We need a digital mini servo for the tail rotor of 450-size electric helicopters. We'll sell it under our own brand to pilots who fly with a gyro, and have it built under contract, 50,000 a year. It has to be quick: 60° in 0.08 s unloaded at 4.8 V, 0.196 N m at peak (2 kg on a 10 mm arm) and a third of that lasting. It works 60° each way. Tails that hunt come back to us, so I want no more than half a degree of play at the horn.

It drops into a 36 × 15.5 mm slot in the airframe, on four mounting rubbers at 42 × 7.7 mm that each need a 4.5 mm hole. The body can't be wider than the slot anywhere. It may hang 21 mm below the frame and be 40 mm tall in all, horn and screw included. Weight is 30 g at most with lead and horn. The output is the Futaba-pattern 25-tooth spline, 5.9 mm across. Include a horn with rod holes 7 to 9 mm from the axis. The lead ends in a three-way J plug, 2.54 mm pitch, for 0.64 mm square pins. Power is four nickel cells, up to 5.8 V when fresh. The gyro sends 1520 µs pulses at neutral, up to 333 a second. Expect −10 to 45 °C, dry weather, a 1 m drop and vibration of 0.04 g²/Hz.

We can pay about $14 each, packed. Pilots strip gears, so they must be able to change them with just a screwdriver. The maker is a plastics moulder with an assembly bench. They can't cut gear teeth finer than module 0.3, and their everyday moulding holds only 0.06 mm.

## Design

**What the tail asks of the servo**

1. **Load cases.** 60° in 0.08 s averages 750°/s, or 125 rpm. The nearest rod hole will sit 7.5 mm out, so the peak rod force is 196 / 7.5 = 26 N, above the case and across the output. The last gear mesh adds its own side force. Peaks are short. Steady work is 0.065 N m.

**A motor that reverses fast enough**

2. **Coreless motor, 12 × 12 mm, 4.6 ohm, 20,000 rpm.** An iron-cored motor is cheaper, but it cogs during the small reversals a gyro asks for. At 125:1 the output runs at 957°/s unloaded, so 60° takes 0.063 s plus one time constant, which may then be 17 ms. With a 0.16 g cm² rotor, 4.8 ohm in circuit and 2.25 mN m/A, it is 1.6e-8 × 4.8 / 0.00225² = 15 ms.
3. **Torque.** 1.0 A × 2.25 mN m/A × 125.4 = 0.28 N m before losses. The gears may lose 30 %, about 8 to 9 % a mesh.

**125:1 inside a 15.5 mm slot**

4. **Four spur meshes: 8:41, 9:34, 9:34 and 14:24.** The last mesh carries 196 / 6 = 33 N. It gets module 0.5 and a 3.7 mm face: 33 / (3.7 × 0.5 × 0.35) = 51 MPa at the root. Three meshes lose on width. Even with 9:24 in the last, the other two need 6.9:1 each. At module 0.3 and 8 pinion teeth that is a 55-tooth wheel, 16.5 mm across.
5. **Folded, not in a row.** In a row the centres add up to 31.9 mm. With half the motor and half the output gear that makes 44 mm, against a 36 mm slot. Instead the first and third gears share one pin, and the second sits over the motor. Motor and output axes end up 16.85 mm apart.
6. **A tower over the motor pinion.** The second gear's pin lies 0.175 mm from the motor's axis, so it cannot reach the gear plate. The frame bridges the pinion with a small tower that holds this pin. The second gear is a bell that fits over it.
7. **Moulded gears.** Metal wheels would survive abuse better, but this maker would have to machine them or buy them in, and $14 leaves little for that on top of a coreless motor and ball bearings. Only the motor pinion is metal: brass, module 0.3, the finest the maker can cut. Nylon and acetal alternate so that unlike plastics run together. The third gear carries the two heaviest meshes and is PA6-GF30.

**Keeping the horn still**

8. **Two ball bearings, 9.45 mm apart.** With plain bushes at 0.03 mm of play, the horn could shift 0.072 mm along the rod. On a 7.5 mm arm that is 0.55°, more than the whole allowance. Push fits of 0.01 mm on three bearing rings, with the fourth pressed, would leave about 0.3°, and 0.6° at their loosest, 0.02 mm. So both outer rings are pressed in and only the inner ones are push fits. That leaves about 0.2°, and 0.4° at the loosest, the bearings' own clearance and cold weather aside. Rod and mesh together load the upper bearing with up to 53 N and the lower with 44 N.
9. **Sensor on the output's axis.** A potentiometer under the gear plate reads the output itself. Three crush ribs take up the play on its flatted shaft. Twelve bits over 220° give 0.054° a count.
10. **Stops at ±90°,** 30° beyond the commanded travel. A tab on the output gear meets two ribs in the cover.

**A case in three slices**

11. **Seams 1.3 and 16 mm above the underside.** With the base off, the potentiometer's pins and the motor's tabs can be soldered from below. With the cover off, the moulded gears lift out. A two-piece case with a fixed floor would bury those joints. All three slices are PA6-GF30, chosen for stiffness in walls of about 1 mm. How far they give under the bearing loads has still to be worked out.
12. **Four 1.7 × 22 mm screws from below** clamp all three and reach 6.5 mm into the cover. Welding would be cheaper, but pilots need to reach the gears.
13. **Lugs on the cover,** 2 mm thick, with open-sided 4.5 mm holes for the rubbers.

**Power and signal**

14. **One 0.8 mm FR4 board** lies beside the motor, parts downward. Its bridge takes the supply directly. Behind a diode, fresh cells would still give the controller 5.5 V, its limit, so it runs from the board's 3.3 V regulator. A resistor and a clamp diode keep the signal near that level. Small transistors switch the bridge's upper gates at the full supply, and the lower MOSFETs are types that open fully at 2.5 V. The lead and motor wires are soldered, with no plugs inside.
15. **A grommet moulded onto the lead.** Its neck sits in a notch that the base closes, and its flange lies behind the end wall.

**Making it**

- Case slices, four gears and horn: injection moulded, as 50,000 a year carries the tools. The case's main outer walls slope 0.5°.
- Fine bores: ground core pins, with moulds tuned on first articles, because ±0.01 mm is well inside the maker's everyday 0.06 mm and still has to be proved. So has the 0.04 mm zone for their axes.
- Pinion: turned from brass bar, then hobbed.
- Grommet: TPU moulded over the lead. Label and motor pad: die cut.
- Bought: motor, potentiometer, two bearings, two hardened pins, screws, lead and plug. The control board, too, has to come from outside, with its parts fitted.

**Putting it together**

1. Press the pinion onto the motor, the lower bearing into the output gear, and the upper one into the cover, 0.1 mm short of its shoulder. Press both bearings by their outer rings. Solder lead and motor wires to the board and test it. Stick the pad to the base.
2. Press both pins into the frame and turn it over. Glue in the motor and screw in the potentiometer.
3. Lay in the board while the grommet slides into its notch. Screw it down and solder.
4. Turn it back. Fit the first, second, output and third gears. Grease, and press on the cover with its bearing.
5. Fit the base, drive the four screws, run the servo and add the label. The horn goes on with its own screw.

To change gears, take off the horn, undo the four screws and pull off the cover, which keeps the upper bearing. The motor is glued in and is not a service part.

**Check against the brief**

The spring, a stronger motor and stronger teeth on the last three meshes are not in the model yet. All three hold up its release.

- Speed: **missed** against the spring, 0.078 s estimated without it. With this motor the 0.002 s left allows a pull of 3 % of 0.28 N m, or 1.1 N at the rod, where steady work is 8.7 N. To be tested with the stronger motor.
- Peak 0.196 N m: **missed** against the spring. This motor reaches it only if gears and spring together take no more than 30 %, and the gears alone may take that. To be tested once the new one is chosen.
- Lasting 0.065 N m: 0.33² × 4.6 = 0.5 W in the winding, and more against the spring. To be tested for heat.
- Travel: met, 60° each way inside ±90° stops.
- Play: **missed**. Tooth backlash alone gives 0.48 + 0.22 + 0.06 + 0.02 = 0.78°. With bores and bearings I estimate 1.4°. Tighter meshes could bind within present tolerances, so a light spring from cover to output must hold all the teeth on one flank. The third gear runs within 0.2 mm of the output's collar, so the spring needs room above that gear. Its pull, to be set by the rod's reversals on a real tail, comes off torque and speed one way, so the motor must be a longer, stronger one. With the teeth held, the bearings' 0.2 to 0.4° remains, plus their own clearance. At −10 °C the output's acetal journal also shrinks about 0.018 mm more than its steel ring, which adds 1.7 × 0.018 / 7.5, or 0.23°. That could still pass half a degree, so the journal may need a light press instead of a push fit. To be tested cold.
- Slot: the body meets it at 35.5 × 15.0 mm. The soft grommet stands out 4.2 mm, so the lead end goes in first, tilted. To be tried in an airframe.
- Heights: met as drawn, 19 mm below the frame and 34.9 mm in all. Spring, longer motor and wider gears must share the 5.1 mm left, at most 2 mm of it below the frame. To be laid out.
- Mass: 26 g as drawn. Those three changes and the taller case draw on the 4 g left. To be weighed.
- Mounting holes (4.5 mm at 42 × 7.7 mm), spline (25 teeth, 5.9 mm across), plug (three ways at 2.54 mm, for 0.64 mm pins) and rod holes (7.5 and 8.3 mm, within 7 to 9): met.
- Supply: fresh cells at 5.8 V leave the regulator about 5.5 V, and it is a type that takes 6 V or more. The controller gets 3.3 V. To be tested, with the levels of the signal and of the bridge's gates.
- Pulses at 333 a second: to be tested with the firmware.
- Temperature, drop and vibration: to be tested.
- Gear change with a screwdriver: to be tested. The cover grips both gear pins with a press fit, and a new output gear is sold with its lower bearing pressed in. The spring must stay caught in the cover, still wound, when that comes off. The brass pinion stays with the motor.
- Price: not costed. Quotes for all parts, assembly and packing must be added up against the $14 before release. Moulded gears, bought bearings and direct soldering serve it; the spring and a stronger motor add to it.

Weak spots, of which I accept only the last as it stands:

- With notches and losses, the last two meshes reach an estimated 60 to 66 MPa at stall, about where acetal yields. Stripped in flight, they leave the tail uncontrolled and people near the blades at risk, so both meshes need wider faces. How wide has to be worked out, with the spring's pull added to the load. The first gear's nylon pinion carries 5.1 N on a 1.2 mm face: 5.1 / (1.2 × 0.35 × 0.35) = 35 MPa before notches and losses, where conditioned PA6 yields at about 45 MPa. So that mesh needs a wider face or a stronger plastic as well.
- Fresh cells would raise stall torque by a fifth, so the firmware caps the current, at 1.0 A with this motor. For the new one the cap has still to be set, at what it draws for 0.196 N m against the spring.
- There is no slip clutch, so hitting a stop at full speed can break teeth. The firmware holds every command within 60°, which is to be tested.
- The case is not sealed, which the brief's dry weather allows.

design.py (build123d, millimetres) builds the pieces and their assembly, and ends with product, the parts list, where each made piece names the folder of its shop programs. Its other words: bodies: what moves as one, the first standing still; joins: how the copies of a body hold; joints: a tree, each at 0 in the pose drawn; stops: copies that meet at the end of a range; couples: gears, screws, belts and cables; cables: drawn only; order: each copy with the way it comes from, and how far; show: about six seconds of the product at work; beside: lies by the product; yearly: how many are made in a year; spec: the ratings, loads, sizes and flows of such a product; drives: what moves each axis; tools: tool points with their payload; tolerances: datums, sizes and fits that matter, by piece. Part 1 of 2:

FILE: design.py
"""Mini digital tail-rotor servo: coreless motor, four spur meshes, potentiometer, 25-tooth output."""
import math

from build123d import *


# ---- Case. x runs toward the output end, the origin lies under the middle of the base.
CASE_L, CASE_W, CASE_H, CASE_R = 35.5, 15.0, 28.6, 1.2
WALL, DRAFT, LEAD_IN, EDGE_R, ROOT_R = 1.0, 0.5, 0.3, 0.25, 0.3
CRUSH_R, CRUSH = 0.4, 0.04  # crush ribs: radius, and how far they bite
ROOM_L, ROOM_W = CASE_L - 2 * WALL, CASE_W - 2 * WALL
SEAM_Z, SEAM_BREAK = 16.0, 0.1
PANEL_W, PANEL_DEPTH = 10.6, 0.06  # between the two fine seams of the end wall
LUG_L, LUG_Z, LUG_T, LUG_R, LUG_COVE = 48.0, 19.0, 2.0, 1.0, 0.5
MOUNT_X, MOUNT_Y, MOUNT_D, MOUNT_THROAT = 42.0, 7.7, 4.5, 2.5  # takes the usual servo mounting rubbers
MARK_X, MARK_D, MARK_DEPTH = -21.9, 2.2, 0.1
SHOULDER_Z, END_Z = 27.6, 24.7
SHOULDER = [(-CASE_L / 2, END_Z), (-9.6, 26.8), (-9.1, SHOULDER_Z), (9.4, SHOULDER_Z), (CASE_L / 2, END_Z)]
DECK_Z, NOSE_Z, DECK_W, DECK_LEAN, DECK_FOOT = 28.3, 27.8, 13.5, 3.0, 24.0
DECK = [(-16.2, DECK_FOOT), (-13.8, NOSE_Z), (-11.1, NOSE_Z), (-11.0, DECK_Z), (13.4, DECK_Z), (14.8, DECK_FOOT)]
BOSS_D, SHAFT_HOLE_D = 12.2, 6.4
LABEL_X, LABEL_L, LABEL_W, LABEL_T, LABEL_R, LABEL_PLAY = -6.5, 7.6, 12.2, 0.2, 0.3, 0.1
VAULT_W = 11.0
VAULT = [(-13.7, 23.5), (-12.9, 26.7), (-10.3, 26.7), (-10.0, 27.1), (4.0, 27.1), (4.0, 23.5)]
BASE_T, BASE_CHAMFER, RECESS_H, RECESS_D = 1.3, 0.6, 0.5, 3.3
BAY_L, BAY_W, BASE_PLAY, BASE_RIB_H = 33.2, 12.7, 0.05, 0.9  # the mouth of the bay for motor and board
BASE_RIBS = [(-13.95, -13.05), (-6.5, 13.95)]  # from, to

# ---- Thread-forming screws for plastics
SCREW_X, SCREW_Y = 31.8, 11.2
SCREW_D, SCREW_PITCH, SCREW_HEAD_D, SCREW_HEAD_H = 1.7, 0.5, 3.0, 0.5
SCREW_CLEAR_D, SCREW_PILOT_D, POST_D, TIP_ROOM = 1.9, 1.45, 3.6, 0.7
CASE_SCREW_L, SHORT_SCREW_L = 22.0, 5.0
HORN_SCREW_D, HORN_SCREW_L, HORN_SCREW_PITCH, HORN_SCREW_HEAD_D, HORN_SCREW_HEAD_H = 2.6, 8.0, 0.9, 5.2, 1.6

# ---- Gear train, 125.4 : 1, greased. Nylon and acetal alternate; the nylon pieces have their sizes once conditioned.
# The third gear, which carries the two heaviest meshes, is of the case's glass-filled nylon, and grows as the case does.
# A mesh is (pinion teeth, wheel teeth, module, profile shift, pinion addendum, wheel addendum, backlash).
MESH_1 = (8, 41, 0.3, 0.5, 0.85, 1.0, 0.04)
MESH_2 = (9, 34, 0.35, 0.4, 0.95, 0.95, 0.04)
MESH_3 = (9, 34, 0.35, 0.4, 0.95, 0.95, 0.04)
MESH_4 = (14, 24, 0.5, 0.3, 1.0, 0.9, 0.05)
PRESSURE_ANGLE = 20.0


def centres(mesh):
    return (mesh[0] + mesh[1]) * mesh[2] / 2


def pinion_tip_r(mesh):
    return (mesh[0] / 2 + mesh[3] + mesh[4]) * mesh[2]


def wheel_tip_r(mesh):
    return (mesh[1] / 2 - mesh[3] + mesh[5]) * mesh[2]


OUTPUT_X = 6.75
CENTRE_X = OUTPUT_X - centres(MESH_4)
MOTOR_X = CENTRE_X - centres(MESH_1)
SECOND_X = CENTRE_X - centres(MESH_2)
PLATE_Z, PLATE_T, THRUST_H, THRUST_D = 14.4, 0.9, 0.15, 3.0  # top of the gear plate
UNDER_Z = PLATE_Z - PLATE_T
END_PLAY, TIP_GAP = 0.25, 0.25
GEAR_GAP, OUTPUT_GAP = END_PLAY + 0.2, 0.3  # over a gear that floats, and over the output, which does not
FACE_1, FACE_2, FACE_3, FACE_4 = 0.8, 1.2, 3.2, 3.7
GEAR_1_Z = PLATE_Z + THRUST_H
GEAR_2_Z = GEAR_1_Z + FACE_1 + GEAR_GAP
GEAR_3_Z = GEAR_2_Z + FACE_2 + GEAR_GAP
WHEEL_3_Z = GEAR_3_Z + FACE_4 + OUTPUT_GAP
GEARS_TOP = WHEEL_3_Z + FACE_3
LONG_PIN, SHORT_PIN, PIN_TOP = (1.5, 16.0), (1.2, 10.0), 27.0  # diameter and length
PIN_PRESS, PIN_PLAY = 0.01, 0.03  # tight in frame and cover, whose filled nylon bears 1 % of stretch, and free in the gears
FIRST_PIN_PLAY = 0.04  # the first gear's unfilled nylon shrinks in dry air
PIN_LEAD_IN, PIN_BOSS_D = 0.2, 3.2
SHORT_THRUST_D = 2.4  # the end of the short pin's boss in the cover, beside the third gear's teeth
TOWER_R, TOWER_TOP_R, TOWER_EAVE_Z, TOWER_NECK_Z, TOWER_TOP = 2.45, 1.4, 16.2, 17.25, 19.6
TOWER_FLAT_X, WINDOW_Z = CENTRE_X - wheel_tip_r(MESH_1) - 0.1, 15.9  # the first gear drops past the flat
BELL_R, BELL_TOP_R, BELL_GAP = 3.1, 2.3, 0.2
DISH, GATE_WELL = (2.6, 4.6, 1.0), (THRUST_D / 2, 2.9, 0.25)  # ring-shaped recesses: from, to, depth
PINION_L, PINION_BORE_D, PINION_Z = 1.3, 0.8, PLATE_Z

# ---- Output: bearings (bore, outside, width), stop and Futaba 25T spline
UPPER_BEARING, LOWER_BEARING = (6.0, 10.0, 2.5), (5.0, 8.0, 2.0)  # MR106 and MR85
BEARING_PRESS, BEARING_PLAY = 0.04, 0.01  # the outer rings are pressed into output gear and cover; the inner ones are push fits
LOWER_BEARING_Z, UPPER_BEARING_Z = GEAR_2_Z + 0.1, GEARS_TOP + GEAR_GAP
RING_T, RING_RELIEF, BEARING_ROOM = 0.45, 0.1, 0.1  # the upper ring can slide into the room over it, so its press limits what the case screws put on the balls
HUB_D, COLLAR_D, HOUSING_D, TIE_W = 10.0, 6.35, 12.0, 5.2
WEB_T, SOCKET_BOSS_D = 1.6, 4.2  # the output gear is cored from below
TRAVEL, TAB_HALF_ANGLE, TAB_H, STOP_ANGLE = 90.0, 14.0, 2.4, 24.0
SPLINE_TEETH, SPLINE_D, SPLINE_ROOT_D, SPLINE_Z, SPLINE_TOP = 25, 5.9, 5.3, 28.5, 32.5
SPLINE_TAPER, SPLINE_PILOT_D, SPLINE_PILOT_DEPTH = 0.01, 2.2, 8.0
DIMPLE_Y, DIMPLE_D, DIMPLE_DEPTH = 1.95, 0.8, 0.1  # two gate marks, sunk in the spline's end

# ---- Middle frame: the top cover's two dowels enter it, one in a round hole and one in a slot
DOWEL_X, DOWEL_Y, DOWEL_D, DOWEL_H = 2.6, 6.0, 1.2, 1.3
DOWEL_PLAY, DOWEL_SLOT, DOWEL_RIB_T, DOWEL_BOSS_D = 0.02, 0.1, 1.4, 3.0
RIB_T, GLUE_LINE, SADDLE_Z, SADDLE_BITE = 0.9, 0.08, 10.2, 0.3
LEDGE_X, LEDGE_OUT = 11.0, 1.0

# ---- Coreless motor, 12 x 12 without its front boss, which is a push fit in the gear plate
MOTOR_D, MOTOR_L, MOTOR_BOSS_D, MOTOR_BOSS_H, MOTOR_CAP_L = 12.0, 12.0, 3.5, 0.8, 1.5
MOTOR_SHAFT_D, MOTOR_SHELL_T, MAGNET_D, CUP_D, CUP_T = 0.8, 0.7, 9.3, 10.3, 0.35
KNURL_D = 0.87  # over the straight knurl on the shaft's end, which bites into the pinion; its teeth are not drawn
MOTOR_TAB_Y, MOTOR_TAB_X, MOTOR_TAB_Z = 3.4, 6.2, 2.3
PAD_L, PAD_R, PAD_T, PAD_SUNK = 8.0, 2.0, 1.0, 0.5  # free thickness; squeezed to 0.7, it holds the motor up

# ---- Potentiometer, with three pins that are soldered into the board
POT_D, POT_H, POT_BUSH_D, POT_BUSH_H, POT_SHAFT_D, POT_FLAT = 10.0, 4.0, 3.0, 3.0, 2.0, 0.5
POT_EAR_X, POT_EAR_T, POT_SHAFT_TOP, POT_FLAT_L, POT_PLAY = 7.0, 0.5, 21.0, 3.5, 0.04
POT_PIN_D, POT_PIN_L, POT_PIN_R, POT_PIN_ANGLES = 0.6, 3.2, 4.2, (-30, -55, -80)  # 3.3 V, wiper, ground
SOCKET_TOP, SOCKET_PLAY, SOCKET_RIB_Y = 22.6, 0.08, 0.55
POT_Z = UNDER_Z - 0.15  # its front stands clear, so that it seats on its ear alone
POT_BACK_Z = POT_Z - POT_H

# ---- Board, parts downward, screwed to a boss and lying on three ledges. Its origin lies on the output axis.
BOARD_X0, BOARD_X1, BOARD_W, BOARD_T, BOARD_Z, BOARD_NOTCH_R = -10.4, 9.5, 12.3, 0.8, 7.0, 2.05
BOARD_TOP, BOARD_SCREW = BOARD_Z + BOARD_T, (-8.4, 4.1)
LEAD_PADS = [(5.9, y) for y in (2.0, 0.0, -2.0)]  # signal, supply, ground
MOTOR_PADS = [(x, 0.0) for x in (-5.25, -1.8)]
LEAD_HOLE_D, WIRE_HOLE_D, POT_HOLE_D = 0.8, 0.6, 0.9

# ---- Lead, grommet and Futaba J plug (three sockets at 2.54 for 0.64 square pins)
LEAD_D, LEAD_Z, MOTOR_WIRE_D = 1.2, 3.8, 0.8
PORT_W, PORT_H, PORT_R = 5.4, 3.0, 0.5  # a notch that is open to the base
GROMMET_L, GROMMET_W, GROMMET_H, GROMMET_TIP_W, GROMMET_TIP_H, GROMMET_R = 4.2, 7.0, 4.4, 5.6, 2.8, 1.0
NECK_L, FLANGE, FLANGE_T, SQUEEZE = 1.1, 0.9, 0.9, 0.2  # its neck is that much over the port
PLUG_L, PLUG_W, PLUG_H, PLUG_PITCH, PLUG_WAY = 14.2, 7.9, 2.6, 2.54, 1.8
PLUG_KEY, PLUG_EAR, PLUG_WINDOW, PLUG_LATCH = (5.0, 13.6, 1.0), (2.1, 2.1), (7.4, 9.3), (4.9, 1.1)
CONTACT_W, CONTACT_X0, CONTACT_X1, CONTACT_T, HEADER_PIN = 1.6, 2.0, 13.4, 0.2, 0.64
LOOP_X, LOOP_Y, LOOP_R, PLUG_Y = 49.0, 17.0, 17.0, -13.3

HORN_D, HORN_T, HORN_H, HORN_HUB_D, HORN_SOCKET_H = 21.0, 2.2, 4.8, 8.8, 3.2
HORN_GRIP = 0.025  # a side: the socket follows the spline's taper, and is a push fit on it
HORN_HOLE_D, HORN_HOLE_R, HORN_HOLE_PITCH = 1.6, 7.5, 3.5
HORN_WELL_D, HORN_WELL_DEPTH, HORN_BORE_D = 6.2, 0.8, 2.8
HORN_MOAT, HORN_MOAT_DEPTH, HORN_RIBS, HORN_RIB_T, HORN_TICK = (3.6, 4.6), 0.7, 8, 0.4, (0.8, 0.25, 0.1)
HORN_AT, HORN_SCREW_AT = (LOOP_X, LOOP_Y), (52.0, 3.0)

UP = (Align.CENTER, Align.CENTER, Align.MIN)
DOWN = (Align.CENTER, Align.CENTER, Align.MAX)


def level(z, x=0.0):
    return Plane(origin=(x, 0, z))


def polar(r, angle):
    return (r * math.cos(math.radians(angle)), r * math.sin(math.radians(angle)))


POT_PADS = [polar(POT_PIN_R, angle) for angle in POT_PIN_ANGLES]


def outline(points, plane=Plane.XZ):
    """A closed run of straight lines, in the side view if no plane is given."""
    return plane * Face(Wire.make_polygon(points))


def spur(teeth, module, shift, tip, backlash, first, z):
    """Involute teeth with round roots at height z; one tooth points along the angle first."""
    alpha, r = math.radians(PRESSURE_ANGLE), module * teeth / 2
    base, root = r * math.cos(alpha), r - module * (1.25 - shift)
    foot = max(base, root + 0.2 * module)
    thick = module * (math.pi / 2 + 2 * shift * math.tan(alpha)) - backlash / 2

    def flank(radius, at, side):
        roll = math.acos(base / radius)
        half = thick / (2 * r) + math.tan(alpha) - alpha - math.tan(roll) + roll
        return polar(radius, at + side * math.degrees(half))

    edges, step, mid = [], 360 / teeth, (foot + tip) / 2
    for k in range(teeth):
        a = first + k * step
        edges += [
            Edge.make_three_point_arc(flank(foot, a, -1), flank(mid, a, -1), flank(tip, a, -1)),
            Edge.make_three_point_arc(flank(tip, a, -1), polar(tip, a), flank(tip, a, 1)),
            Edge.make_three_point_arc(flank(tip, a, 1), flank(mid, a, 1), flank(foot, a, 1)),
            Edge.make_three_point_arc(flank(foot, a, 1), polar(root, a + step / 2), flank(foot, a + step, -1)),
        ]
    return level(z) * Face(Wire(edges))


def pinion(mesh, toward, z):
    """The small gear of a mesh, with a tooth toward its wheel."""
    return spur(mesh[0], mesh[2], mesh[3], pinion_tip_r(mesh), mesh[6], toward, z)


def wheel(mesh, toward, z):
    """The large gear of a mesh, with a gap toward its pinion."""
    return spur(mesh[1], mesh[2], -mesh[3], wheel_tip_r(mesh), mesh[6], toward + 180 / mesh[1], z)


def serration(play, z):
    """The Futaba 25T spline, grown by play."""
    step, tip, root = 360 / SPLINE_TEETH, SPLINE_D / 2 + play, SPLINE_ROOT_D / 2 + play
    tooth = ((root, -0.42), (tip, -0.1), (tip, 0.1), (root, 0.42))
    return outline([polar(r, (k + part) * step) for k in range(SPLINE_TEETH) for r, part in tooth], level(z))


def dish(sizes, z, x=0.0):
    """The section of a ring-shaped recess in a face that looks up."""
    r0, r1, depth = sizes
    return outline([(x + r0, z), (x + r0 + depth / 2, z - depth), (x + r1 - depth / 2, z - depth), (x + r1, z)])


def crush_rib(z0, z1):
    """An upright round rib with a lead-in at each end; only its crest stands out of the wall."""
    with BuildPart(mode=Mode.PRIVATE) as p:
        tip = CRUSH_R / 2
        revolve(outline([(0, z0), (tip, z0), (CRUSH_R, z0 + LEAD_IN), (CRUSH_R, z1 - LEAD_IN), (tip, z1), (0, z1)]))
    return p.part


def sector(r0, r1, a0, a1, plane):
    """A piece of a ring, between two radii and two angles."""
    inner, outer = ([polar(r, a) for a in (a0, (a0 + a1) / 2, a1)] for r in (r0, r1))
    return plane * Face(Wire([Edge.make_three_point_arc(*inner), Edge.make_line(inner[2], outer[2]),
                              Edge.make_three_point_arc(*outer[::-1]), Edge.make_line(outer[0], inner[0])]))


def corners(d, z, reach=3.0):
    """A circle of diameter d round each case screw, run out into the corner."""
    with BuildSketch(mode=Mode.PRIVATE) as s:
        with Locations((SCREW_X / 2 - d / 2, SCREW_Y / 2 - d / 2)):
            Rectangle(d / 2 + reach, d / 2 + reach, align=Align.MIN)
        fillet(s.vertices().sort_by_distance((0, 0, 0))[0], d / 2)
        mirror(about=Plane.YZ)
        mirror(about=Plane.XZ)
    return level(z) * s.sketch


def room_between_posts(length, width, post_d, z):
    """The inside of the case between its four screw posts."""
    with BuildSketch(mode=Mode.PRIVATE) as s:
        Rectangle(length, width)
        add(corners(post_d, 0), mode=Mode.SUBTRACT)
    return level(z) * s.sketch


def lean(height):
    """What the draft takes off a side over that height."""
    return height * math.tan(math.radians(DRAFT))


def drafted_room(length, width, mouth_z, end_z):
    """The two sections of a room between the posts, which narrows away from its mouth."""
    less = 2 * lean(abs(end_z - mouth_z))
    return [room_between_posts(length, width, POST_D, mouth_z), room_between_posts(length - less, width - less, POST_D + less, end_z)]


def lead_section():
    """The flat lead of three wires, across x."""
    with BuildSketch(mode=Mode.PRIVATE) as s:
        with GridLocations(LEAD_D, 0, 3, 1):
            Circle(LEAD_D / 2)
        Rectangle(2 * LEAD_D, LEAD_D / 2)
    return Plane.YZ * s.sketch


def make_top_cover():
    ceiling = [(x, z - WALL - 0.1) for x, z in SHOULDER]
    seat_z, mouth = UPPER_BEARING_Z + UPPER_BEARING[2] + BEARING_ROOM, UPPER_BEARING_Z + 0.05
    thrust_z = GEARS_TOP + END_PLAY
    with BuildPart() as shoulder:
        with BuildSketch(level(LUG_Z)):
            RectangleRounded(CASE_L, CASE_W, CASE_R)
        extrude(amount=CASE_H - LUG_Z, taper=DRAFT)
        extrude(outline([(-CASE_L / 2, 0), *SHOULDER, (CASE_L / 2, 0)]), CASE_W, both=True, mode=Mode.INTERSECT)
        fillet([e for e in shoulder.edges() if e.bounding_box().min.Z > END_Z - 0.5], EDGE_R)
    with BuildPart() as deck:
        with BuildSketch(level(DECK_FOOT)):
            Rectangle(CASE_L, DECK_W)
        extrude(amount=CASE_H - DECK_FOOT, taper=DECK_LEAN)
        extrude(outline(DECK), CASE_W, both=True, mode=Mode.INTERSECT)
        fillet([e for e in deck.edges() if e.bounding_box().max.Z > DECK_FOOT + 1 and not DECK[2][0] - 0.1 < e.center().X < DECK[3][0] + 0.1], 0.15)
    with BuildPart() as room:
        loft(drafted_room(ROOM_L, ROOM_W, SEAM_Z, CASE_H), ruled=True)
        extrude(outline([(-CASE_L / 2, 0), *ceiling, (CASE_L / 2, 0)]), CASE_W, both=True, mode=Mode.INTERSECT)
        extrude(outline(VAULT), VAULT_W / 2, both=True)
        with Locations((SECOND_X, 0, SEAM_Z)):  # two posts give way to the second gear
            Cylinder(wheel_tip_r(MESH_2) + TIP_GAP, GEAR_3_Z - SEAM_Z, align=UP)
        # Bearing housing, tied to both side walls
        with BuildSketch(level(mouth, OUTPUT_X)):
            Circle(HOUSING_D / 2)
            Rectangle(TIE_W, CASE_W)
        extrude(amount=CASE_H, mode=Mode.SUBTRACT)
        # Stops for the tab of the output gear
        for side in (1, -1):
            first = side * (TRAVEL + TAB_HALF_ANGLE)
            stop = sector(UPPER_BEARING[1] / 2 + LEAD_IN + 0.05, CASE_W / 2 + 1, first, first + side * STOP_ANGLE, level(WHEEL_3_Z, OUTPUT_X))
            extrude(stop, CASE_H, dir=(0, 0, 1), mode=Mode.SUBTRACT)
        # Ribs that carry the dowels, and run up into the stops
        with BuildSketch(level(SEAM_Z, DOWEL_X)):
            with GridLocations(0, 2 * DOWEL_Y + WALL, 1, 2):
                SlotCenterToCenter(WALL, DOWEL_RIB_T, rotation=90)
        extrude(amount=CASE_H - SEAM_Z, taper=-DRAFT, mode=Mode.SUBTRACT)
        # Bosses of the gear pins, and the rib that joins them; the short pin's is stepped to clear the third gear
        for x, d, z in ((CENTRE_X, PIN_BOSS_D, thrust_z), (SECOND_X, SHORT_THRUST_D, thrust_z), (SECOND_X, PIN_BOSS_D, GEARS_TOP + GEAR_GAP)):
            with Locations((x, 0, z)):
                Cylinder(d / 2, CASE_H, align=UP, mode=Mode.SUBTRACT)
        with Locations((SECOND_X, 0, GEARS_TOP + 1)):
            Box(OUTPUT_X - SECOND_X, RIB_T, 3, align=(Align.MIN, Align.CENTER, Align.MIN), mode=Mode.SUBTRACT)
    with BuildPart() as p:
        add(shoulder.part)
        add(deck.part)
        with BuildSketch(level(LUG_Z)):
            RectangleRounded(CASE_L, CASE_W, CASE_R)
        extrude(amount=SEAM_Z - LUG_Z, taper=DRAFT)
        chamfer(p.edges().group_by(Axis.Z)[0], SEAM_BREAK)
        # Mounting lugs with four open holes
        with BuildSketch(level(LUG_Z)):
            RectangleRounded(LUG_L, CASE_W, LUG_R)
        extrude(amount=LUG_T, taper=DRAFT)
        with BuildSketch(level(LUG_Z)):
            with GridLocations(MOUNT_X, MOUNT_Y, 2, 2):
                Circle(MOUNT_D / 2)
            with GridLocations(MOUNT_X + MOUNT_D, MOUNT_Y, 2, 2):
                Rectangle(MOUNT_D, MOUNT_THROAT)
        extrude(amount=LUG_T, mode=Mode.SUBTRACT)
        for end in (1, -1):  # coves at the lugs' roots
            with BuildSketch(Plane.XZ):
                with Locations((end * (CASE_L / 2 - lean(2 * LUG_T)), LUG_Z + LUG_T)):
                    Rectangle(2 * LUG_COVE, 2 * LUG_COVE)
                    with Locations((end * LUG_COVE, LUG_COVE)):
                        Circle(LUG_COVE, mode=Mode.SUBTRACT)
            extrude(amount=CASE_W / 2 - CASE_R, both=True)
        with Locations((MARK_X, 0, LUG_Z + LUG_T)):
            Hole(MARK_D / 2, MARK_DEPTH)
        # Low boss round the output, and the label's recess
        with Locations((OUTPUT_X, 0, DECK_Z)):
            Cone(BOSS_D / 2 + 0.1, BOSS_D / 2, CASE_H - DECK_Z, align=UP)
        with BuildSketch(level(DECK_Z, LABEL_X)):
            RectangleRounded(LABEL_L + 2 * LABEL_PLAY, LABEL_W + 2 * LABEL_PLAY, LABEL_R)
        extrude(amount=-LABEL_T, mode=Mode.SUBTRACT)
        add(room.part, mode=Mode.SUBTRACT)
        # Bearing seat with a relief over the inner ring
        r = (UPPER_BEARING[1] - BEARING_PRESS) / 2
        seat = [(0, mouth), (r + LEAD_IN, mouth), (r, mouth + LEAD_IN), (r, seat_z), (r - RING_T, seat_z),
                (r - RING_T, seat_z + RING_RELIEF), (SHAFT_HOLE_D / 2, seat_z + RING_RELIEF), (SHAFT_HOLE_D / 2, CASE_H), (0, CASE_H)]
        revolve(outline([(OUTPUT_X + x, z) for x, z in seat]), Axis((OUTPUT_X, 0, 0), (0, 0, 1)), mode=Mode.SUBTRACT)
        # Pin sockets, screw pilots and dowels
        for x, (d, _) in ((CENTRE_X, LONG_PIN), (SECOND_X, SHORT_PIN)):
            with Locations(Location((x, 0, thrust_z), (180, 0, 0))):
                CounterSinkHole((d - PIN_PRESS) / 2, d / 2 + LEAD_IN, PIN_TOP + 0.2 - thrust_z, 90)
        with Locations(Location((0, 0, SEAM_Z), (180, 0, 0))), GridLocations(SCREW_X, SCREW_Y, 2, 2):
            CounterSinkHole(SCREW_PILOT_D / 2, SCREW_CLEAR_D / 2, RECESS_H + CASE_SCREW_L + TIP_ROOM - SEAM_Z, 20)
        with Locations((DOWEL_X, 0, SEAM_Z)), GridLocations(0, 2 * DOWEL_Y, 1, 2):
            Cylinder(DOWEL_D / 2, DOWEL_H, align=DOWN)
        chamfer(p.edges().group_by(Axis.Z)[0], LEAD_IN)
    return p.part


def make_bottom_case():
    less = 2 * lean(SEAM_Z - BASE_T) + SEAM_BREAK
    with BuildPart() as p:
        with BuildSketch(level(BASE_T)):
            RectangleRounded(CASE_L - less, CASE_W - less, CASE_R - less / 2)
        extrude(amount=-BASE_T, taper=DRAFT)
        chamfer(p.edges().group_by(Axis.Z)[0], BASE_CHAMFER, BASE_CHAMFER / 2, reference=p.faces().sort_by(Axis.Z)[0])
        extrude(corners(RECESS_D, 0), RECESS_H, dir=(0, 0, 1), mode=Mode.SUBTRACT)
        # Ribs that enter the bay, and the tongue that shuts the lead's notch
        with BuildSketch(level(BASE_T)):
            for x0, x1 in BASE_RIBS:
                with Locations(((x0 + x1) / 2, 0)), GridLocations(0, BAY_W - 2 * BASE_PLAY - RIB_T, 1, 2):
                    Rectangle(x1 - x0, RIB_T)
        extrude(amount=BASE_RIB_H, taper=3)
        with BuildSketch(level(BASE_T, BAY_L / 2)):
            Rectangle((CASE_L - less - BAY_L) / 2, PORT_W - 2 * BASE_PLAY, align=(Align.MIN, Align.CENTER))
        extrude(amount=LEAD_Z - PORT_H / 2 - BASE_T, taper=DRAFT)
        # The pad's recess and the screws' holes
        with BuildSketch(level(BASE_T, MOTOR_X)):
            RectangleRounded(PAD_L + 2 * LEAD_IN, PAD_L + 2 * LEAD_IN, PAD_R + LEAD_IN)
        extrude(amount=-PAD_SUNK, mode=Mode.SUBTRACT)
        with Locations((0, 0, BASE_T)), GridLocations(SCREW_X, SCREW_Y, 2, 2):
            Hole(SCREW_CLEAR_D / 2)
    return p.part


def make_middle_frame():
    """The case between its two seams: gears above its plate; motor, sensor and board in the bay below."""
    pocket_r, boss_r = MOTOR_D / 2 + GLUE_LINE, (LOWER_BEARING[0] - BEARING_PLAY) / 2
    ear_x, ear_z, bearing_top = OUTPUT_X + POT_EAR_X, POT_BACK_Z + POT_EAR_T, LOWER_BEARING_Z + LOWER_BEARING[2]
    board_x, board_y = OUTPUT_X + BOARD_SCREW[0], BOARD_SCREW[1]
    pilot, wall_y = SHORT_SCREW_L - POT_EAR_T + TIP_ROOM, BAY_W / 2 + 0.2
    with BuildPart() as bay:
        loft(drafted_room(BAY_L, BAY_W, BASE_T, UNDER_Z), ruled=True)
        # A partition with a saddle for the motor; it carries the boss of the long pin
        with BuildSketch(level(SADDLE_Z)):
            with Locations((MOTOR_X + pocket_r - SADDLE_BITE, 0)):
                Rectangle(RIB_T, 2 * wall_y, align=(Align.MIN, Align.CENTER))
                Rectangle(CENTRE_X - MOTOR_X - pocket_r + SADDLE_BITE, PIN_BOSS_D, align=(Align.MIN, Align.CENTER))
            with Locations((CENTRE_X, 0)):
                Circle(PIN_BOSS_D / 2)
            with Locations((MOTOR_X, 0)):
                Circle(pocket_r + lean(UNDER_Z - SADDLE_Z), mode=Mode.SUBTRACT)
        extrude(amount=UNDER_Z - SADDLE_Z, taper=-DRAFT, mode=Mode.SUBTRACT)
        # The board's boss, tied to wall and partition, its ledges, and the boss for the sensor's ear
        with BuildSketch(level(BOARD_TOP)):
            with Locations((board_x, board_y)):
                Circle(POST_D / 2 - 0.1)
                Rectangle(2 * RIB_T, wall_y - board_y, align=(Align.CENTER, Align.MIN))
                Rectangle(POST_D / 2 + 0.1, 2 * RIB_T, align=(Align.MAX, Align.CENTER))
            for x, side in ((board_x, -1), (LEDGE_X, -1), (LEDGE_X, 1)):
                with Locations((x, side * (BAY_W / 2 - LEDGE_OUT / 2 + 0.1))):
                    Rectangle(RIB_T, LEDGE_OUT + 0.2)
        extrude(amount=UNDER_Z - BOARD_TOP, taper=-DRAFT, mode=Mode.SUBTRACT)
        with BuildSketch(level(ear_z, ear_x)):
            Circle(POST_D / 2 - 0.1)
            Rectangle(BAY_L / 2 - ear_x, RIB_T, align=(Align.MIN, Align.CENTER))
        extrude(amount=UNDER_Z - ear_z, taper=-DRAFT, mode=Mode.SUBTRACT)
    with BuildPart() as tower:  # it bridges the motor pinion and carries the short pin
        side = [(0, PLATE_Z), (TOWER_R, PLATE_Z), (TOWER_R, TOWER_EAVE_Z), (TOWER_TOP_R, TOWER_NECK_Z), (TOWER_TOP_R, TOWER_TOP), (0, TOWER_TOP)]
        revolve(outline([(SECOND_X + x, z) for x, z in side]), Axis((SECOND_X, 0, 0), (0, 0, 1)))
        split(bisect_by=Plane.YZ.offset(TOWER_FLAT_X), keep=Keep.BOTTOM)
    with BuildPart() as p:
        with BuildSketch(level(SEAM_Z)):
            RectangleRounded(CASE_L, CASE_W, CASE_R)
        extrude(amount=BASE_T - SEAM_Z, taper=DRAFT)
        chamfer(p.edges().group_by(Axis.Z)[-1], SEAM_BREAK)
        for z in (SEAM_Z, BASE_T):  # the end wall's panel
            with BuildSketch(level(z, lean(SEAM_Z - z) - CASE_L / 2)):
                Rectangle(2 * PANEL_DEPTH, PANEL_W + 2 * lean(SEAM_Z - z))
        loft(mode=Mode.SUBTRACT)
        # The bay with a lead-in all round, the lead's notch, and the screws' holes
        add(bay.part, mode=Mode.SUBTRACT)
        chamfer(p.faces().sort_by(Axis.Z)[0].inner_wires()[0].edges(), PIN_LEAD_IN)
        with BuildSketch(Plane.YZ.offset(CASE_L / 2)):
            with Locations((0, LEAD_Z + PORT_H / 2)):
                RectangleRounded(PORT_W, 2 * LEAD_Z, PORT_R, align=(Align.CENTER, Align.MAX))
            with Locations((0, BASE_T)):
                Trapezoid(PORT_W + 2 * PIN_LEAD_IN, 3 * PIN_LEAD_IN, 70, align=(Align.CENTER, Align.MIN))
        extrude(amount=-2 * WALL, mode=Mode.SUBTRACT)
        with Locations((0, 0, SEAM_Z)), GridLocations(SCREW_X, SCREW_Y, 2, 2):
            Cone(SCREW_D / 2 + 0.05 + lean(SEAM_Z), SCREW_D / 2 + 0.05, SEAM_Z, align=DOWN, mode=Mode.SUBTRACT)
        # The gears' well, with the dowels' hole and slot in its rim
        with BuildSketch(level(SEAM_Z)):
            add(room_between_posts(ROOM_L, ROOM_W, POST_D, 0))
            with Locations((SECOND_X, 0)):
                Circle(wheel_tip_r(MESH_2) + TIP_GAP)
            with Locations((DOWEL_X, 0)), GridLocations(0, 2 * DOWEL_Y + WALL, 1, 2):
                SlotCenterToCenter(WALL, DOWEL_BOSS_D, rotation=90, mode=Mode.SUBTRACT)
        extrude(amount=PLATE_Z - SEAM_Z, mode=Mode.SUBTRACT)
        with BuildSketch(level(SEAM_Z, DOWEL_X)):
            with Locations((0, DOWEL_Y)):
                Circle((DOWEL_D + DOWEL_PLAY) / 2)
            with Locations((0, -DOWEL_Y)):
                SlotCenterToCenter(DOWEL_SLOT, DOWEL_D + DOWEL_PLAY, rotation=90)
        extrude(amount=PLATE_Z - SEAM_Z, mode=Mode.SUBTRACT)
        # Boss of the lower bearing; a shoulder carries the inner ring, and two ribs brace it
        shoulder_r = LOWER_BEARING[0] / 2 + RING_T - 0.05
        boss = [(0, PLATE_Z), (shoulder_r, PLATE_Z), (shoulder_r, LOWER_BEARING_Z), (boss_r, LOWER_BEARING_Z),
                (boss_r, bearing_top - LEAD_IN), (boss_r - LEAD_IN, bearing_top), (0, bearing_top)]
        revolve(outline([(OUTPUT_X + x, z) for x, z in boss]), Axis((OUTPUT_X, 0, 0), (0, 0, 1)))
        with Locations((OUTPUT_X, 0, PLATE_Z)):
            Box(RIB_T, ROOM_W + 0.2, LOWER_BEARING_Z - GEAR_GAP - PLATE_Z, align=UP)
        with Locations(Location((OUTPUT_X, 0, UNDER_Z), (180, 0, 0))):
            CounterSinkHole(POT_BUSH_D / 2 + POT_PLAY, POT_BUSH_D / 2 + POT_PLAY + LEAD_IN, bearing_top - UNDER_Z, 90)
        # Pilots for the screws of sensor and board
        with Locations((ear_x, 0, PLATE_Z)):
            Cylinder(POST_D / 2 - 0.1, ear_z + pilot + RIB_T - PLATE_Z, align=UP)
        with Locations(Location((ear_x, 0, ear_z), (180, 0, 0)), Location((board_x, board_y, BOARD_TOP), (180, 0, 0))):
            CounterSinkHole(SCREW_PILOT_D / 2, SCREW_CLEAR_D / 2, pilot, 60)
        # The motor's pilot, a closed ring in the plate, runs on up into the tower
        add(tower.part)
        with Locations(Location((MOTOR_X, 0, UNDER_Z), (180, 0, 0))):
            CounterSinkHole(MOTOR_BOSS_D / 2, MOTOR_BOSS_D / 2 + PIN_LEAD_IN, WINDOW_Z - UNDER_Z, 90)
        # Thrust boss of the first gear, a well that clears its gate marks, and the seats of both pins
        revolve(dish(GATE_WELL, PLATE_Z, CENTRE_X), Axis((CENTRE_X, 0, 0), (0, 0, 1)), mode=Mode.SUBTRACT)
        with Locations((CENTRE_X, 0, PLATE_Z)):
            Cylinder(THRUST_D / 2, THRUST_H, align=UP)
        for x, z, (d, length) in ((CENTRE_X, GEAR_1_Z, LONG_PIN), (SECOND_X, TOWER_TOP, SHORT_PIN)):
            with Locations((x, 0, z)):
                CounterSinkHole((d - PIN_PRESS) / 2, d / 2 + PIN_LEAD_IN, z - PIN_TOP + length, 60)
    return p.part


def make_motor_pinion():
    with BuildPart() as p:
        extrude(pinion(MESH_1, 0, 0), PINION_L)
        Hole(PINION_BORE_D / 2)
    return p.part


def make_first_gear():
    with BuildPart() as p:
        extrude(wheel(MESH_1, 180, 0), FACE_1)
        extrude(pinion(MESH_2, 180, FACE_1), GEAR_3_Z - GEAR_1_Z - FACE_1)
        with Locations(Rotation(180, 0, 0)):
            CounterSinkHole((LONG_PIN[0] + FIRST_PIN_PLAY) / 2, LONG_PIN[0] / 2 + PIN_LEAD_IN, counter_sink_angle=60)
    return p.part


def make_second_gear():  # a bell that sits over the frame's tower
    bell_h, roof = WHEEL_3_Z - GEAR_GAP - GEAR_2_Z, TOWER_TOP - GEAR_2_Z
    eave, neck = TOWER_EAVE_Z + 0.1 - GEAR_2_Z, TOWER_NECK_Z + 0.1 - GEAR_2_Z
    with BuildPart() as p:
        extrude(wheel(MESH_2, 0, 0), FACE_2)
        revolve(outline([(0, FACE_2), (BELL_R, FACE_2), (BELL_TOP_R, bell_h), (0, bell_h)]))
        fillet([e for e in p.edges().filter_by(GeomType.CIRCLE) if math.isclose(e.radius, BELL_R)], ROOT_R)
        extrude(pinion(MESH_3, 0, bell_h), FACE_3 + GEAR_GAP)
        hollow = [(0, 0), (TOWER_R + BELL_GAP, 0), (TOWER_R + BELL_GAP, eave), (TOWER_TOP_R + BELL_GAP, neck), (TOWER_TOP_R + BELL_GAP, roof), (0, roof)]
        revolve(outline(hollow), mode=Mode.SUBTRACT)
        with Locations(Location((0, 0, roof), (180, 0, 0))):
            CounterSinkHole((SHORT_PIN[0] + PIN_PLAY) / 2, SHORT_PIN[0] / 2 + PIN_LEAD_IN, GEARS_TOP - TOWER_TOP, 60)
    return p.part


def make_third_gear():
    top = GEARS_TOP - GEAR_3_Z
    with BuildPart() as p:
        extrude(pinion(MESH_4, 0, 0), top - FACE_3)
        extrude(wheel(MESH_3, 180, top - FACE_3), FACE_3)
        revolve(dish(DISH, top), mode=Mode.SUBTRACT)
        with Locations(Rotation(180, 0, 0)):
            CounterSinkHole((LONG_PIN[0] + PIN_PLAY) / 2, LONG_PIN[0] / 2 + PIN_LEAD_IN, counter_sink_angle=60)
    return p.part


def make_output_gear():
    teeth_z, seat_r = GEAR_3_Z - LOWER_BEARING_Z, (LOWER_BEARING[1] - BEARING_PRESS) / 2
    web, collar, spline, top = (z - LOWER_BEARING_Z for z in (GEAR_3_Z + FACE_4, UPPER_BEARING_Z, SPLINE_Z, SPLINE_TOP))
    with BuildPart() as p:
        # Hub, collar and journal of the upper bearing
        journal_r = (UPPER_BEARING[0] - BEARING_PLAY) / 2
        revolve(outline([(0, 0), (HUB_D / 2, 0), (HUB_D / 2, web), (COLLAR_D / 2 + 0.02, web), (COLLAR_D / 2, collar),
                         (journal_r, collar), (journal_r, collar + UPPER_BEARING[2]), (SPLINE_D / 2 + 0.02, spline), (0, spline)]))
        extrude(wheel(MESH_4, 180, teeth_z), FACE_4)
        extrude(sector(journal_r, wheel_tip_r(MESH_4) + 0.02, -TAB_HALF_ANGLE, TAB_HALF_ANGLE, level(web)), TAB_H, dir=(0, 0, 1))  # stop tab
        # Futaba 25T spline with a lead-in, and the pilot of the horn screw
        loft([serration(0, spline), serration(-SPLINE_TAPER * (top - spline), top)], ruled=True)
        revolve(outline([(SPLINE_D / 2 - 0.25, top), (SPLINE_D / 2 + 0.05, top), (SPLINE_D / 2 + 0.05, top - 0.3)]), mode=Mode.SUBTRACT)
        with Locations((0, 0, top)):
            Cone(SPLINE_PILOT_D / 2 - lean(SPLINE_PILOT_DEPTH), SPLINE_PILOT_D / 2, SPLINE_PILOT_DEPTH, align=DOWN, mode=Mode.SUBTRACT)
            Cone(SPLINE_PILOT_D / 2 - 0.1, HORN_SCREW_D / 2, LEAD_IN, align=DOWN, mode=Mode.SUBTRACT)
            with GridLocations(0, 2 * DIMPLE_Y, 1, 2):
                Cylinder(DIMPLE_D / 2, DIMPLE_DEPTH, align=DOWN, mode=Mode.SUBTRACT)
        # Seat of the lower bearing, and the cored ring over its inner ring
        floor = LOWER_BEARING[2] + OUTPUT_GAP
        seat = [(0, 0), (seat_r + LEAD_IN, 0), (seat_r, LEAD_IN), (seat_r, LOWER_BEARING[2]), (seat_r - RING_T, LOWER_BEARING[2]),
                (seat_r - RING_T - 0.1, web - WEB_T), (SOCKET_BOSS_D / 2 + 0.1, web - WEB_T), (SOCKET_BOSS_D / 2, floor), (0, floor)]
        revolve(outline(seat), mode=Mode.SUBTRACT)
        # Flatted socket for the potentiometer's shaft; three crush ribs take out its play
        flat, bottom, sunk = POT_SHAFT_D / 2 - POT_FLAT, SOCKET_TOP - LOWER_BEARING_Z, CRUSH_R - CRUSH
        with BuildSketch(level(floor)):
            Circle(POT_SHAFT_D / 2 + SOCKET_PLAY)
            with Locations((flat + SOCKET_PLAY, 0)):
                Rectangle(POT_SHAFT_D, POT_SHAFT_D, align=(Align.MIN, Align.CENTER), mode=Mode.SUBTRACT)
        extrude(amount=bottom - floor, mode=Mode.SUBTRACT)
        with Locations((flat + sunk, SOCKET_RIB_Y), (flat + sunk, -SOCKET_RIB_Y), (-POT_SHAFT_D / 2 - sunk, 0)):
            add(crush_rib(floor + 2 * LEAD_IN, bottom + LEAD_IN))
    return p.part


def make_horn():
    with BuildPart() as p:
        revolve(outline([(0, 0), (HORN_HUB_D / 2, 0), (HORN_HUB_D / 2 + 0.1, HORN_H - HORN_T), (HORN_D / 2, HORN_H - HORN_T), (HORN_D / 2 - 0.05, HORN_H), (0, HORN_H)]))
        fillet(p.edges().group_by(Axis.Z)[-1], 0.15)
        fillet(p.edges().filter_by(GeomType.CIRCLE).group_by(Axis.Z)[1].sort_by(SortBy.RADIUS)[0], 2 * ROOT_R)
        # Futaba 25T socket, and the well for the screw's head
        floor = -SPLINE_TAPER * (SPLINE_TOP - SPLINE_Z) - HORN_GRIP
        loft([serration(floor + SPLINE_TAPER * HORN_SOCKET_H, 0), serration(floor, HORN_SOCKET_H)], ruled=True, mode=Mode.SUBTRACT)
        Cone(SPLINE_D / 2 + 0.15, SPLINE_D / 2 - 0.35, 0.5, align=UP, mode=Mode.SUBTRACT)
        with Locations((0, 0, HORN_H)):
            CounterBoreHole(HORN_BORE_D / 2, HORN_WELL_D / 2, HORN_WELL_DEPTH)
        # Pockets between eight ribs, index ticks, and four rows of three holes
        with BuildSketch(level(HORN_H)):
            Circle(HORN_MOAT[1])
            Circle(HORN_MOAT[0], mode=Mode.SUBTRACT)
            with PolarLocations(HORN_MOAT[0], HORN_RIBS):
                Rectangle(HORN_MOAT[1], HORN_RIB_T, mode=Mode.SUBTRACT)
        extrude(amount=-HORN_MOAT_DEPTH, mode=Mode.SUBTRACT)
        with Locations((0, 0, HORN_H)), PolarLocations(HORN_MOAT[1] + HORN_TICK[0], 4):
            Box(*HORN_TICK, align=DOWN, mode=Mode.SUBTRACT)
        with PolarLocations(HORN_HOLE_R, 4), GridLocations(0, HORN_HOLE_PITCH, 1, 3):
            Hole(HORN_HOLE_D / 2)
    return p.part


def make_grommet():
    """Along x, with its shoulder at x = 0. It is moulded onto the lead, and its flange lies behind the wall."""
    with BuildPart() as p:
        with BuildSketch(Plane.YZ):
            RectangleRounded(GROMMET_W, GROMMET_H, GROMMET_R + 0.4)
        with BuildSketch(Plane.YZ.offset(GROMMET_L)):
            RectangleRounded(GROMMET_TIP_W, GROMMET_TIP_H, GROMMET_R)
        loft()
        fillet(p.edges().group_by(Axis.X)[-1], 0.4)
        with BuildSketch(Plane.YZ):
            RectangleRounded(PORT_W + SQUEEZE, PORT_H + SQUEEZE, PORT_R + SQUEEZE / 2)
        extrude(amount=-NECK_L)
        with BuildSketch(Plane.YZ.offset(-NECK_L)):
            RectangleRounded(PORT_W + 2 * FLANGE, PORT_H + 2 * FLANGE, GROMMET_R)
        extrude(amount=-FLANGE_T)
        extrude(lead_section(), GROMMET_L, both=True, mode=Mode.SUBTRACT)
    return p.part


def make_label():
    with BuildPart() as p:
        with BuildSketch():
            RectangleRounded(LABEL_L, LABEL_W, LABEL_R)
        extrude(amount=LABEL_T)
    return p.part


def make_pad():
    with BuildPart() as p:
        with BuildSketch():
            RectangleRounded(PAD_L, PAD_L, PAD_R)
        extrude(amount=PAD_T)
    return p.part


def make_board():
    with BuildPart() as p:
        with BuildSketch():
            with Locations((BOARD_X0, 0)):
                Rectangle(BOARD_X1 - BOARD_X0, BOARD_W, align=(Align.MIN, Align.CENTER))
            with Locations((-OUTPUT_X, 0)):
                add(corners(2 * BOARD_NOTCH_R, 0), mode=Mode.SUBTRACT)
            for holes, d in ((LEAD_PADS, LEAD_HOLE_D), (MOTOR_PADS, WIRE_HOLE_D), (POT_PADS, POT_HOLE_D), ([BOARD_SCREW], SCREW_CLEAR_D)):
                with Locations(*[(x, -y) for x, y in holes]):
                    Circle(d / 2, mode=Mode.SUBTRACT)
        extrude(amount=BOARD_T)
    return p.part


# ---- Bought parts

def make_screw(d, length, head_d, head_h):
    """Pan head with a cross recess; the shank points to -z."""
    with BuildPart() as p:
        with BuildSketch(Plane.XZ):
            with BuildLine():
                Polyline((0, head_h), (0, -length), (0.35 * d, -length), (d / 2, 0.4 * d - length), (d / 2, 0), (head_d / 2, 0), (head_d / 2, 0.4 * head_h))
                TangentArc((0, head_h), (head_d / 2, 0.4 * head_h), tangent=(1, 0))
            make_face()
        revolve(axis=Axis.Z)
        slot = [(-0.28 * head_d, head_h), (-0.2 * d, head_h - 0.5 * d), (0.2 * d, head_h - 0.5 * d), (0.28 * head_d, head_h)]
        for plane in (Plane.XZ, Plane.YZ):
            extrude(outline(slot, plane), 0.12 * d, both=True, mode=Mode.SUBTRACT)
    return p.part


def make_pin(d, length):
    r, tip = d / 2, d / 2 - 0.12
    with BuildPart() as p:
        revolve(outline([(0, 0), (tip, 0), (r, LEAD_IN), (r, length - LEAD_IN), (tip, length), (0, length)]))
    return p.part


def make_inner_ring(bore, outside, width):
    with BuildPart() as p:
        Cylinder(bore / 2 + RING_T, width, align=UP)
        Hole(bore / 2)
    return p.part


def make_outer_ring(bore, outside, width):  # balls and cage are drawn as one with it
    r0, r1, r2 = bore / 2 + RING_T + 0.03, outside / 2 - RING_T, outside / 2
    with BuildPart() as p:
        revolve(outline([(r0, 0.25), (r1, 0.25), (r1, 0), (r2 - 0.1, 0), (r2, 0.1), (r2, width - 0.1), (r2 - 0.1, width), (r1, width), (r1, width - 0.25), (r0, width - 0.25)]))
    return p.part


def make_motor_stator():  # shell, support tube and ring magnet; front face at z = 0
    r, bore, back = MOTOR_D / 2, MOTOR_SHAFT_D / 2 + 0.02, MOTOR_CAP_L - MOTOR_L
    with BuildPart() as p:
        revolve(outline([
            (bore, MOTOR_BOSS_H), (MOTOR_BOSS_D / 2 - 0.15, MOTOR_BOSS_H), (MOTOR_BOSS_D / 2, MOTOR_BOSS_H - 0.15), (MOTOR_BOSS_D / 2, 0),
            (r - LEAD_IN, 0), (r, -LEAD_IN), (r, back), (r - MOTOR_SHELL_T, back), (r - MOTOR_SHELL_T, -MOTOR_SHELL_T),
            (MOTOR_BOSS_D / 2, -MOTOR_SHELL_T), (MOTOR_BOSS_D / 2, -1.1), (MAGNET_D / 2, -1.1), (MAGNET_D / 2, back + 1.7), (bore, back + 1.7)]))
    return p.part


def make_motor_end_cap():  # with its brushes and two solder tabs
    r, back = MOTOR_D / 2, MOTOR_CAP_L - MOTOR_L
    with BuildPart() as p:
        revolve(outline([(0, -MOTOR_L), (r - LEAD_IN, -MOTOR_L), (r, LEAD_IN - MOTOR_L), (r, back), (r - 1.5, back), (r - 1.5, 0.8 - MOTOR_L), (0, 0.8 - MOTOR_L)]))
        with Locations((0, 0, 0.8 - MOTOR_L)), GridLocations(0, 2.0, 1, 2):
            Box(5.0, 0.3, 1.2, align=UP)
        with Locations((MOTOR_TAB_X, 0, MOTOR_TAB_Z - UNDER_Z)), GridLocations(0, 2 * MOTOR_TAB_Y, 1, 2):
            Box(2.4, 1.0, 0.2, align=(Align.MAX, Align.CENTER, Align.CENTER))
    return p.part


def make_motor_rotor():  # shaft, commutator and cup winding
    r, shaft, back = CUP_D / 2, MOTOR_SHAFT_D / 2, MOTOR_CAP_L - MOTOR_L
    top = PINION_Z - UNDER_Z
    with BuildPart() as p:
        revolve(outline([
            (0, top), (shaft, top), (shaft, back + 1.4), (r - CUP_T, back + 1.4), (r - CUP_T, -1.1), (r, -1.1),
            (r, back + 0.8), (0.8, back + 0.8), (0.8, back - 0.5), (0, back - 0.5)]))
        with Locations((0, 0, top)):
            Cylinder(KNURL_D / 2, PINION_L, align=UP)
    return p.part

def make_pot_body():  # front face at z = 0, with its ear and three pins
    with BuildPart() as p:
        Cylinder(POT_D / 2, POT_H, align=DOWN)
        Cylinder(POT_BUSH_D / 2, POT_BUSH_H, align=UP)
        with BuildSketch(level(-POT_H, POT_EAR_X / 2)):
            SlotCenterToCenter(POT_EAR_X, POST_D)
            with Locations((POT_EAR_X / 2, 0)):
                Circle(SCREW_CLEAR_D / 2, mode=Mode.SUBTRACT)
        extrude(amount=POT_EAR_T)
        with Locations(*[(x, y, -POT_H) for x, y in POT_PADS]):
            Cylinder(POT_PIN_D / 2, POT_PIN_L, align=DOWN)
        chamfer(p.edges().group_by(Axis.Z)[0], 0.2)
        with Locations((0, 0, 1 - POT_H)):
            Cylinder(POT_SHAFT_D / 2 + 0.02, POT_H + POT_BUSH_H, align=UP, mode=Mode.SUBTRACT)
    return p.part


def make_pot_shaft():
    top = POT_SHAFT_TOP - POT_Z
    with BuildPart() as p:
        with Locations((0, 0, top)):
            Cylinder(POT_SHAFT_D / 2, top + POT_H - 1, align=DOWN)
        chamfer(p.edges().group_by(Axis.Z)[-1], LEAD_IN)
        with Locations((POT_SHAFT_D / 2 - POT_FLAT, 0, top)):
            Box(POT_SHAFT_D, POT_SHAFT_D, POT_FLAT_L, align=(Align.MIN, Align.CENTER, Align.MAX), mode=Mode.SUBTRACT)
    return p.part


def make_plug_housing():
    """Futaba J plug: the wires enter at x = 0, the key lies beside the signal wire."""
    side, start = PLUG_W / 2, (Align.MIN, Align.CENTER, Align.MIN)
    with BuildPart() as p:
        Box(PLUG_L, PLUG_W, PLUG_H, align=start)
        chamfer(p.edges().group_by(Axis.X)[-1], LEAD_IN)
        key = [(PLUG_KEY[0], side), (PLUG_KEY[1], side), (PLUG_KEY[1] - 1, side + PLUG_KEY[2]), (PLUG_KEY[0] + 1, side + PLUG_KEY[2])]
        extrude(outline(key, level(PLUG_H)), PLUG_KEY[2], dir=(0, 0, -1))
        with Locations((0, side, 0)):
            Box(*PLUG_EAR, PLUG_H, align=Align.MIN)
        with Locations((0, 0, PLUG_H / 2)), GridLocations(0, PLUG_PITCH, 1, 3):
            Box(CONTACT_X1, PLUG_WAY, PLUG_WAY, align=(Align.MIN, Align.CENTER, Align.CENTER), mode=Mode.SUBTRACT)
            Box(PLUG_L, 2 * HEADER_PIN, 2 * HEADER_PIN, align=(Align.MIN, Align.CENTER, Align.CENTER), mode=Mode.SUBTRACT)
        # A window and a latch over each contact
        with BuildSketch(level(PLUG_H, PLUG_LATCH[0])):
            with GridLocations(0, PLUG_PITCH, 1, 3):
                Rectangle(PLUG_WINDOW[1] - PLUG_LATCH[0], PLUG_WAY, align=(Align.MIN, Align.CENTER))
                Rectangle(PLUG_WINDOW[0] - PLUG_LATCH[0], PLUG_LATCH[1], align=(Align.MIN, Align.CENTER), mode=Mode.SUBTRACT)
        extrude(amount=-PLUG_H / 2, mode=Mode.SUBTRACT)
    return p.part


def make_contact():
    """Crimp socket: a box for the pin and the crimp barrel."""
    along = (Align.MIN, Align.CENTER, Align.CENTER)
    with BuildPart() as p:
        with Locations((PLUG_WINDOW[0], 0, 0)):
            Box(CONTACT_X1 - PLUG_WINDOW[0], PLUG_WAY, PLUG_WAY, align=along)
            Box(CONTACT_X1, HEADER_PIN + CONTACT_T, HEADER_PIN + CONTACT_T, align=along, mode=Mode.SUBTRACT)
        with BuildSketch(Plane.YZ.offset(CONTACT_X0)):
            Circle(CONTACT_W / 2)
        extrude(amount=PLUG_WINDOW[0] - CONTACT_X0)
    return p.part


SCREW_PLACES = [(x * SCREW_X / 2, y * SCREW_Y / 2) for x in (1, -1) for y in (1, -1)]
WALL_X = CASE_L / 2 - lean(SEAM_Z - LEAD_Z)  # outside of the end wall at the lead
PLUG_AT = Location((LOOP_X + LOOP_R, PLUG_Y, 0), (0, 0, -90))
HORN_SCREW_LEAN = math.degrees(math.atan((HORN_SCREW_HEAD_D - HORN_SCREW_D) / 2 / (HORN_SCREW_L - 0.4 * HORN_SCREW_D)))

if __name__ == "__main__":
    case_screw = make_screw(SCREW_D, CASE_SCREW_L, SCREW_HEAD_D, SCREW_HEAD_H)
    short_screw = make_screw(SCREW_D, SHORT_SCREW_L, SCREW_HEAD_D, SCREW_HEAD_H)
    contact = make_contact()
    assembly = Compound(children=[
        Location((0, 0, 0)) * make_bottom_case(),  # Bottom case-1
        Location((0, 0, 0)) * make_middle_frame(),  # Middle frame-1
        Location((0, 0, 0)) * make_top_cover(),  # Top cover-1
        *[Location((x, y, RECESS_H), (180, 0, 0)) * case_screw for x, y in SCREW_PLACES],  # Case screw
        Location((LABEL_X, 0, DECK_Z - LABEL_T)) * make_label(),  # Label-1
        Location((MOTOR_X, 0, UNDER_Z)) * make_motor_stator(),  # Motor stator-1
        Location((MOTOR_X, 0, UNDER_Z)) * make_motor_end_cap(),  # Motor end cap-1
        Location((MOTOR_X, 0, UNDER_Z)) * make_motor_rotor(),  # Motor rotor-1
        Location((MOTOR_X, 0, PINION_Z)) * make_motor_pinion(),  # Motor pinion-1
        Location((CENTRE_X, 0, PIN_TOP - LONG_PIN[1])) * make_pin(*LONG_PIN),  # Long gear pin-1
        Location((SECOND_X, 0, PIN_TOP - SHORT_PIN[1])) * make_pin(*SHORT_PIN),  # Short gear pin-1
        Location((CENTRE_X, 0, GEAR_1_Z)) * make_first_gear(),  # First gear-1
        Location((SECOND_X, 0, GEAR_2_Z)) * make_second_gear(),  # Second gear-1
        Location((CENTRE_X, 0, GEAR_3_Z)) * make_third_gear(),  # Third gear-1
        Location((OUTPUT_X, 0, LOWER_BEARING_Z)) * make_output_gear(),  # Output gear-1
        Location((OUTPUT_X, 0, LOWER_BEARING_Z)) * make_inner_ring(*LOWER_BEARING),  # Lower bearing inner ring-1
        Location((OUTPUT_X, 0, LOWER_BEARING_Z)) * make_outer_ring(*LOWER_BEARING),  # Lower bearing outer ring-1
        Location((OUTPUT_X, 0, UPPER_BEARING_Z)) * make_inner_ring(*UPPER_BEARING),  # Upper bearing inner ring-1
        Location((OUTPUT_X, 0, UPPER_BEARING_Z)) * make_outer_ring(*UPPER_BEARING),  # Upper bearing outer ring-1
        Location((OUTPUT_X, 0, POT_Z)) * make_pot_body(),  # Potentiometer body-1
        Location((OUTPUT_X, 0, POT_Z)) * make_pot_shaft(),  # Potentiometer shaft-1
        Location((OUTPUT_X + POT_EAR_X, 0, POT_BACK_Z), (180, 0, 0)) * short_screw,  # Potentiometer screw-1
        Location((OUTPUT_X, 0, BOARD_TOP), (180, 0, 0)) * make_board(),  # Control board-1
        Location((OUTPUT_X + BOARD_SCREW[0], BOARD_SCREW[1], BOARD_Z), (180, 0, 0)) * short_screw,  # Board screw-1
        Location((MOTOR_X, 0, BASE_T - PAD_SUNK)) * make_pad(),  # Insulating pad-1
        Location((WALL_X, 0, LEAD_Z)) * make_grommet(),  # Lead grommet-1
        PLUG_AT * make_plug_housing(),  # Plug housing-1
        *[PLUG_AT * Location((0, y * PLUG_PITCH, PLUG_H / 2)) * contact for y in (1, 0, -1)],  # Plug contact
        Location((*HORN_AT, 0)) * make_horn(),  # Horn-1
        Location((*HORN_SCREW_AT, HORN_SCREW_HEAD_D / 2 * math.cos(math.radians(HORN_SCREW_LEAN))), (0, HORN_SCREW_LEAN - 90, 0)) * make_screw(HORN_SCREW_D, HORN_SCREW_L, HORN_SCREW_HEAD_D, HORN_SCREW_HEAD_H),  # Horn screw-1
    ])


def wire(d, finish, *points):
    return {"d": d, "finish": finish, "through": [["case", list(at), list(way)] for at, way in points]}


def lead_wire(side, pad, finish):
    y, lying, plug_x = side * LEAD_D, LEAD_D / 2 + 0.1, LOOP_X + LOOP_R + side * PLUG_PITCH
    out, toward_plug = (1, 0, 0), (0, -1, 0)
    return wire(LEAD_D, finish,
                ((OUTPUT_X + pad[0], pad[1], BOARD_Z), (0, 0, -1)),
                ((WALL_X - NECK_L - FLANGE_T, y, LEAD_Z), out),
                ((WALL_X + GROMMET_L, y, LEAD_Z), out),
                ((LOOP_X - LOOP_R - y, LOOP_Y - 6, LEAD_Z - 1.5), (0, 1, -0.12)),
                ((LOOP_X, LOOP_Y + LOOP_R + y, lying), out),
                ((LOOP_X + LOOP_R + y, LOOP_Y, lying), toward_plug),
                ((LOOP_X + LOOP_R + y, PLUG_Y + 14, lying), toward_plug),
                ((plug_x, PLUG_Y, PLUG_H / 2), toward_plug),
                ((plug_x, PLUG_Y - CONTACT_X0, PLUG_H / 2), toward_plug))


def motor_wire(side, pad, finish):
    tab = (MOTOR_X + MOTOR_TAB_X, side * MOTOR_TAB_Y, MOTOR_TAB_Z)
    return wire(MOTOR_WIRE_D, finish, (tab, (1, 0, 1)), ((OUTPUT_X + pad[0], pad[1], BOARD_Z), (0, 0, 1)))


def hinge(name, x, z, **more):
    return {"name": name, "type": "hinge", "on": "case", "moves": name, "at": [x, 0, z], "axis": [0, 0, 1], **more}


def self_tapping(d, pitch, length):
    return [{"male": True, "d": d, "pitch": -pitch, "from": [0, 0, 0], "to": [0, 0, -length]}]


CASE_PLASTIC = {"material": "PA6-GF30", "finish": "#2e2c2e plastic"}
MOTOR = "coreless DC motor 12 x 12, 4.8 V, 4.6 ohm, 20000 rpm, 2.35 mN m at stall, rotor 0.16 g cm2, knurled shaft"
POT = "servo potentiometer 5 kohm linear, 10 mm, 220 degrees, flatted shaft, board pins"
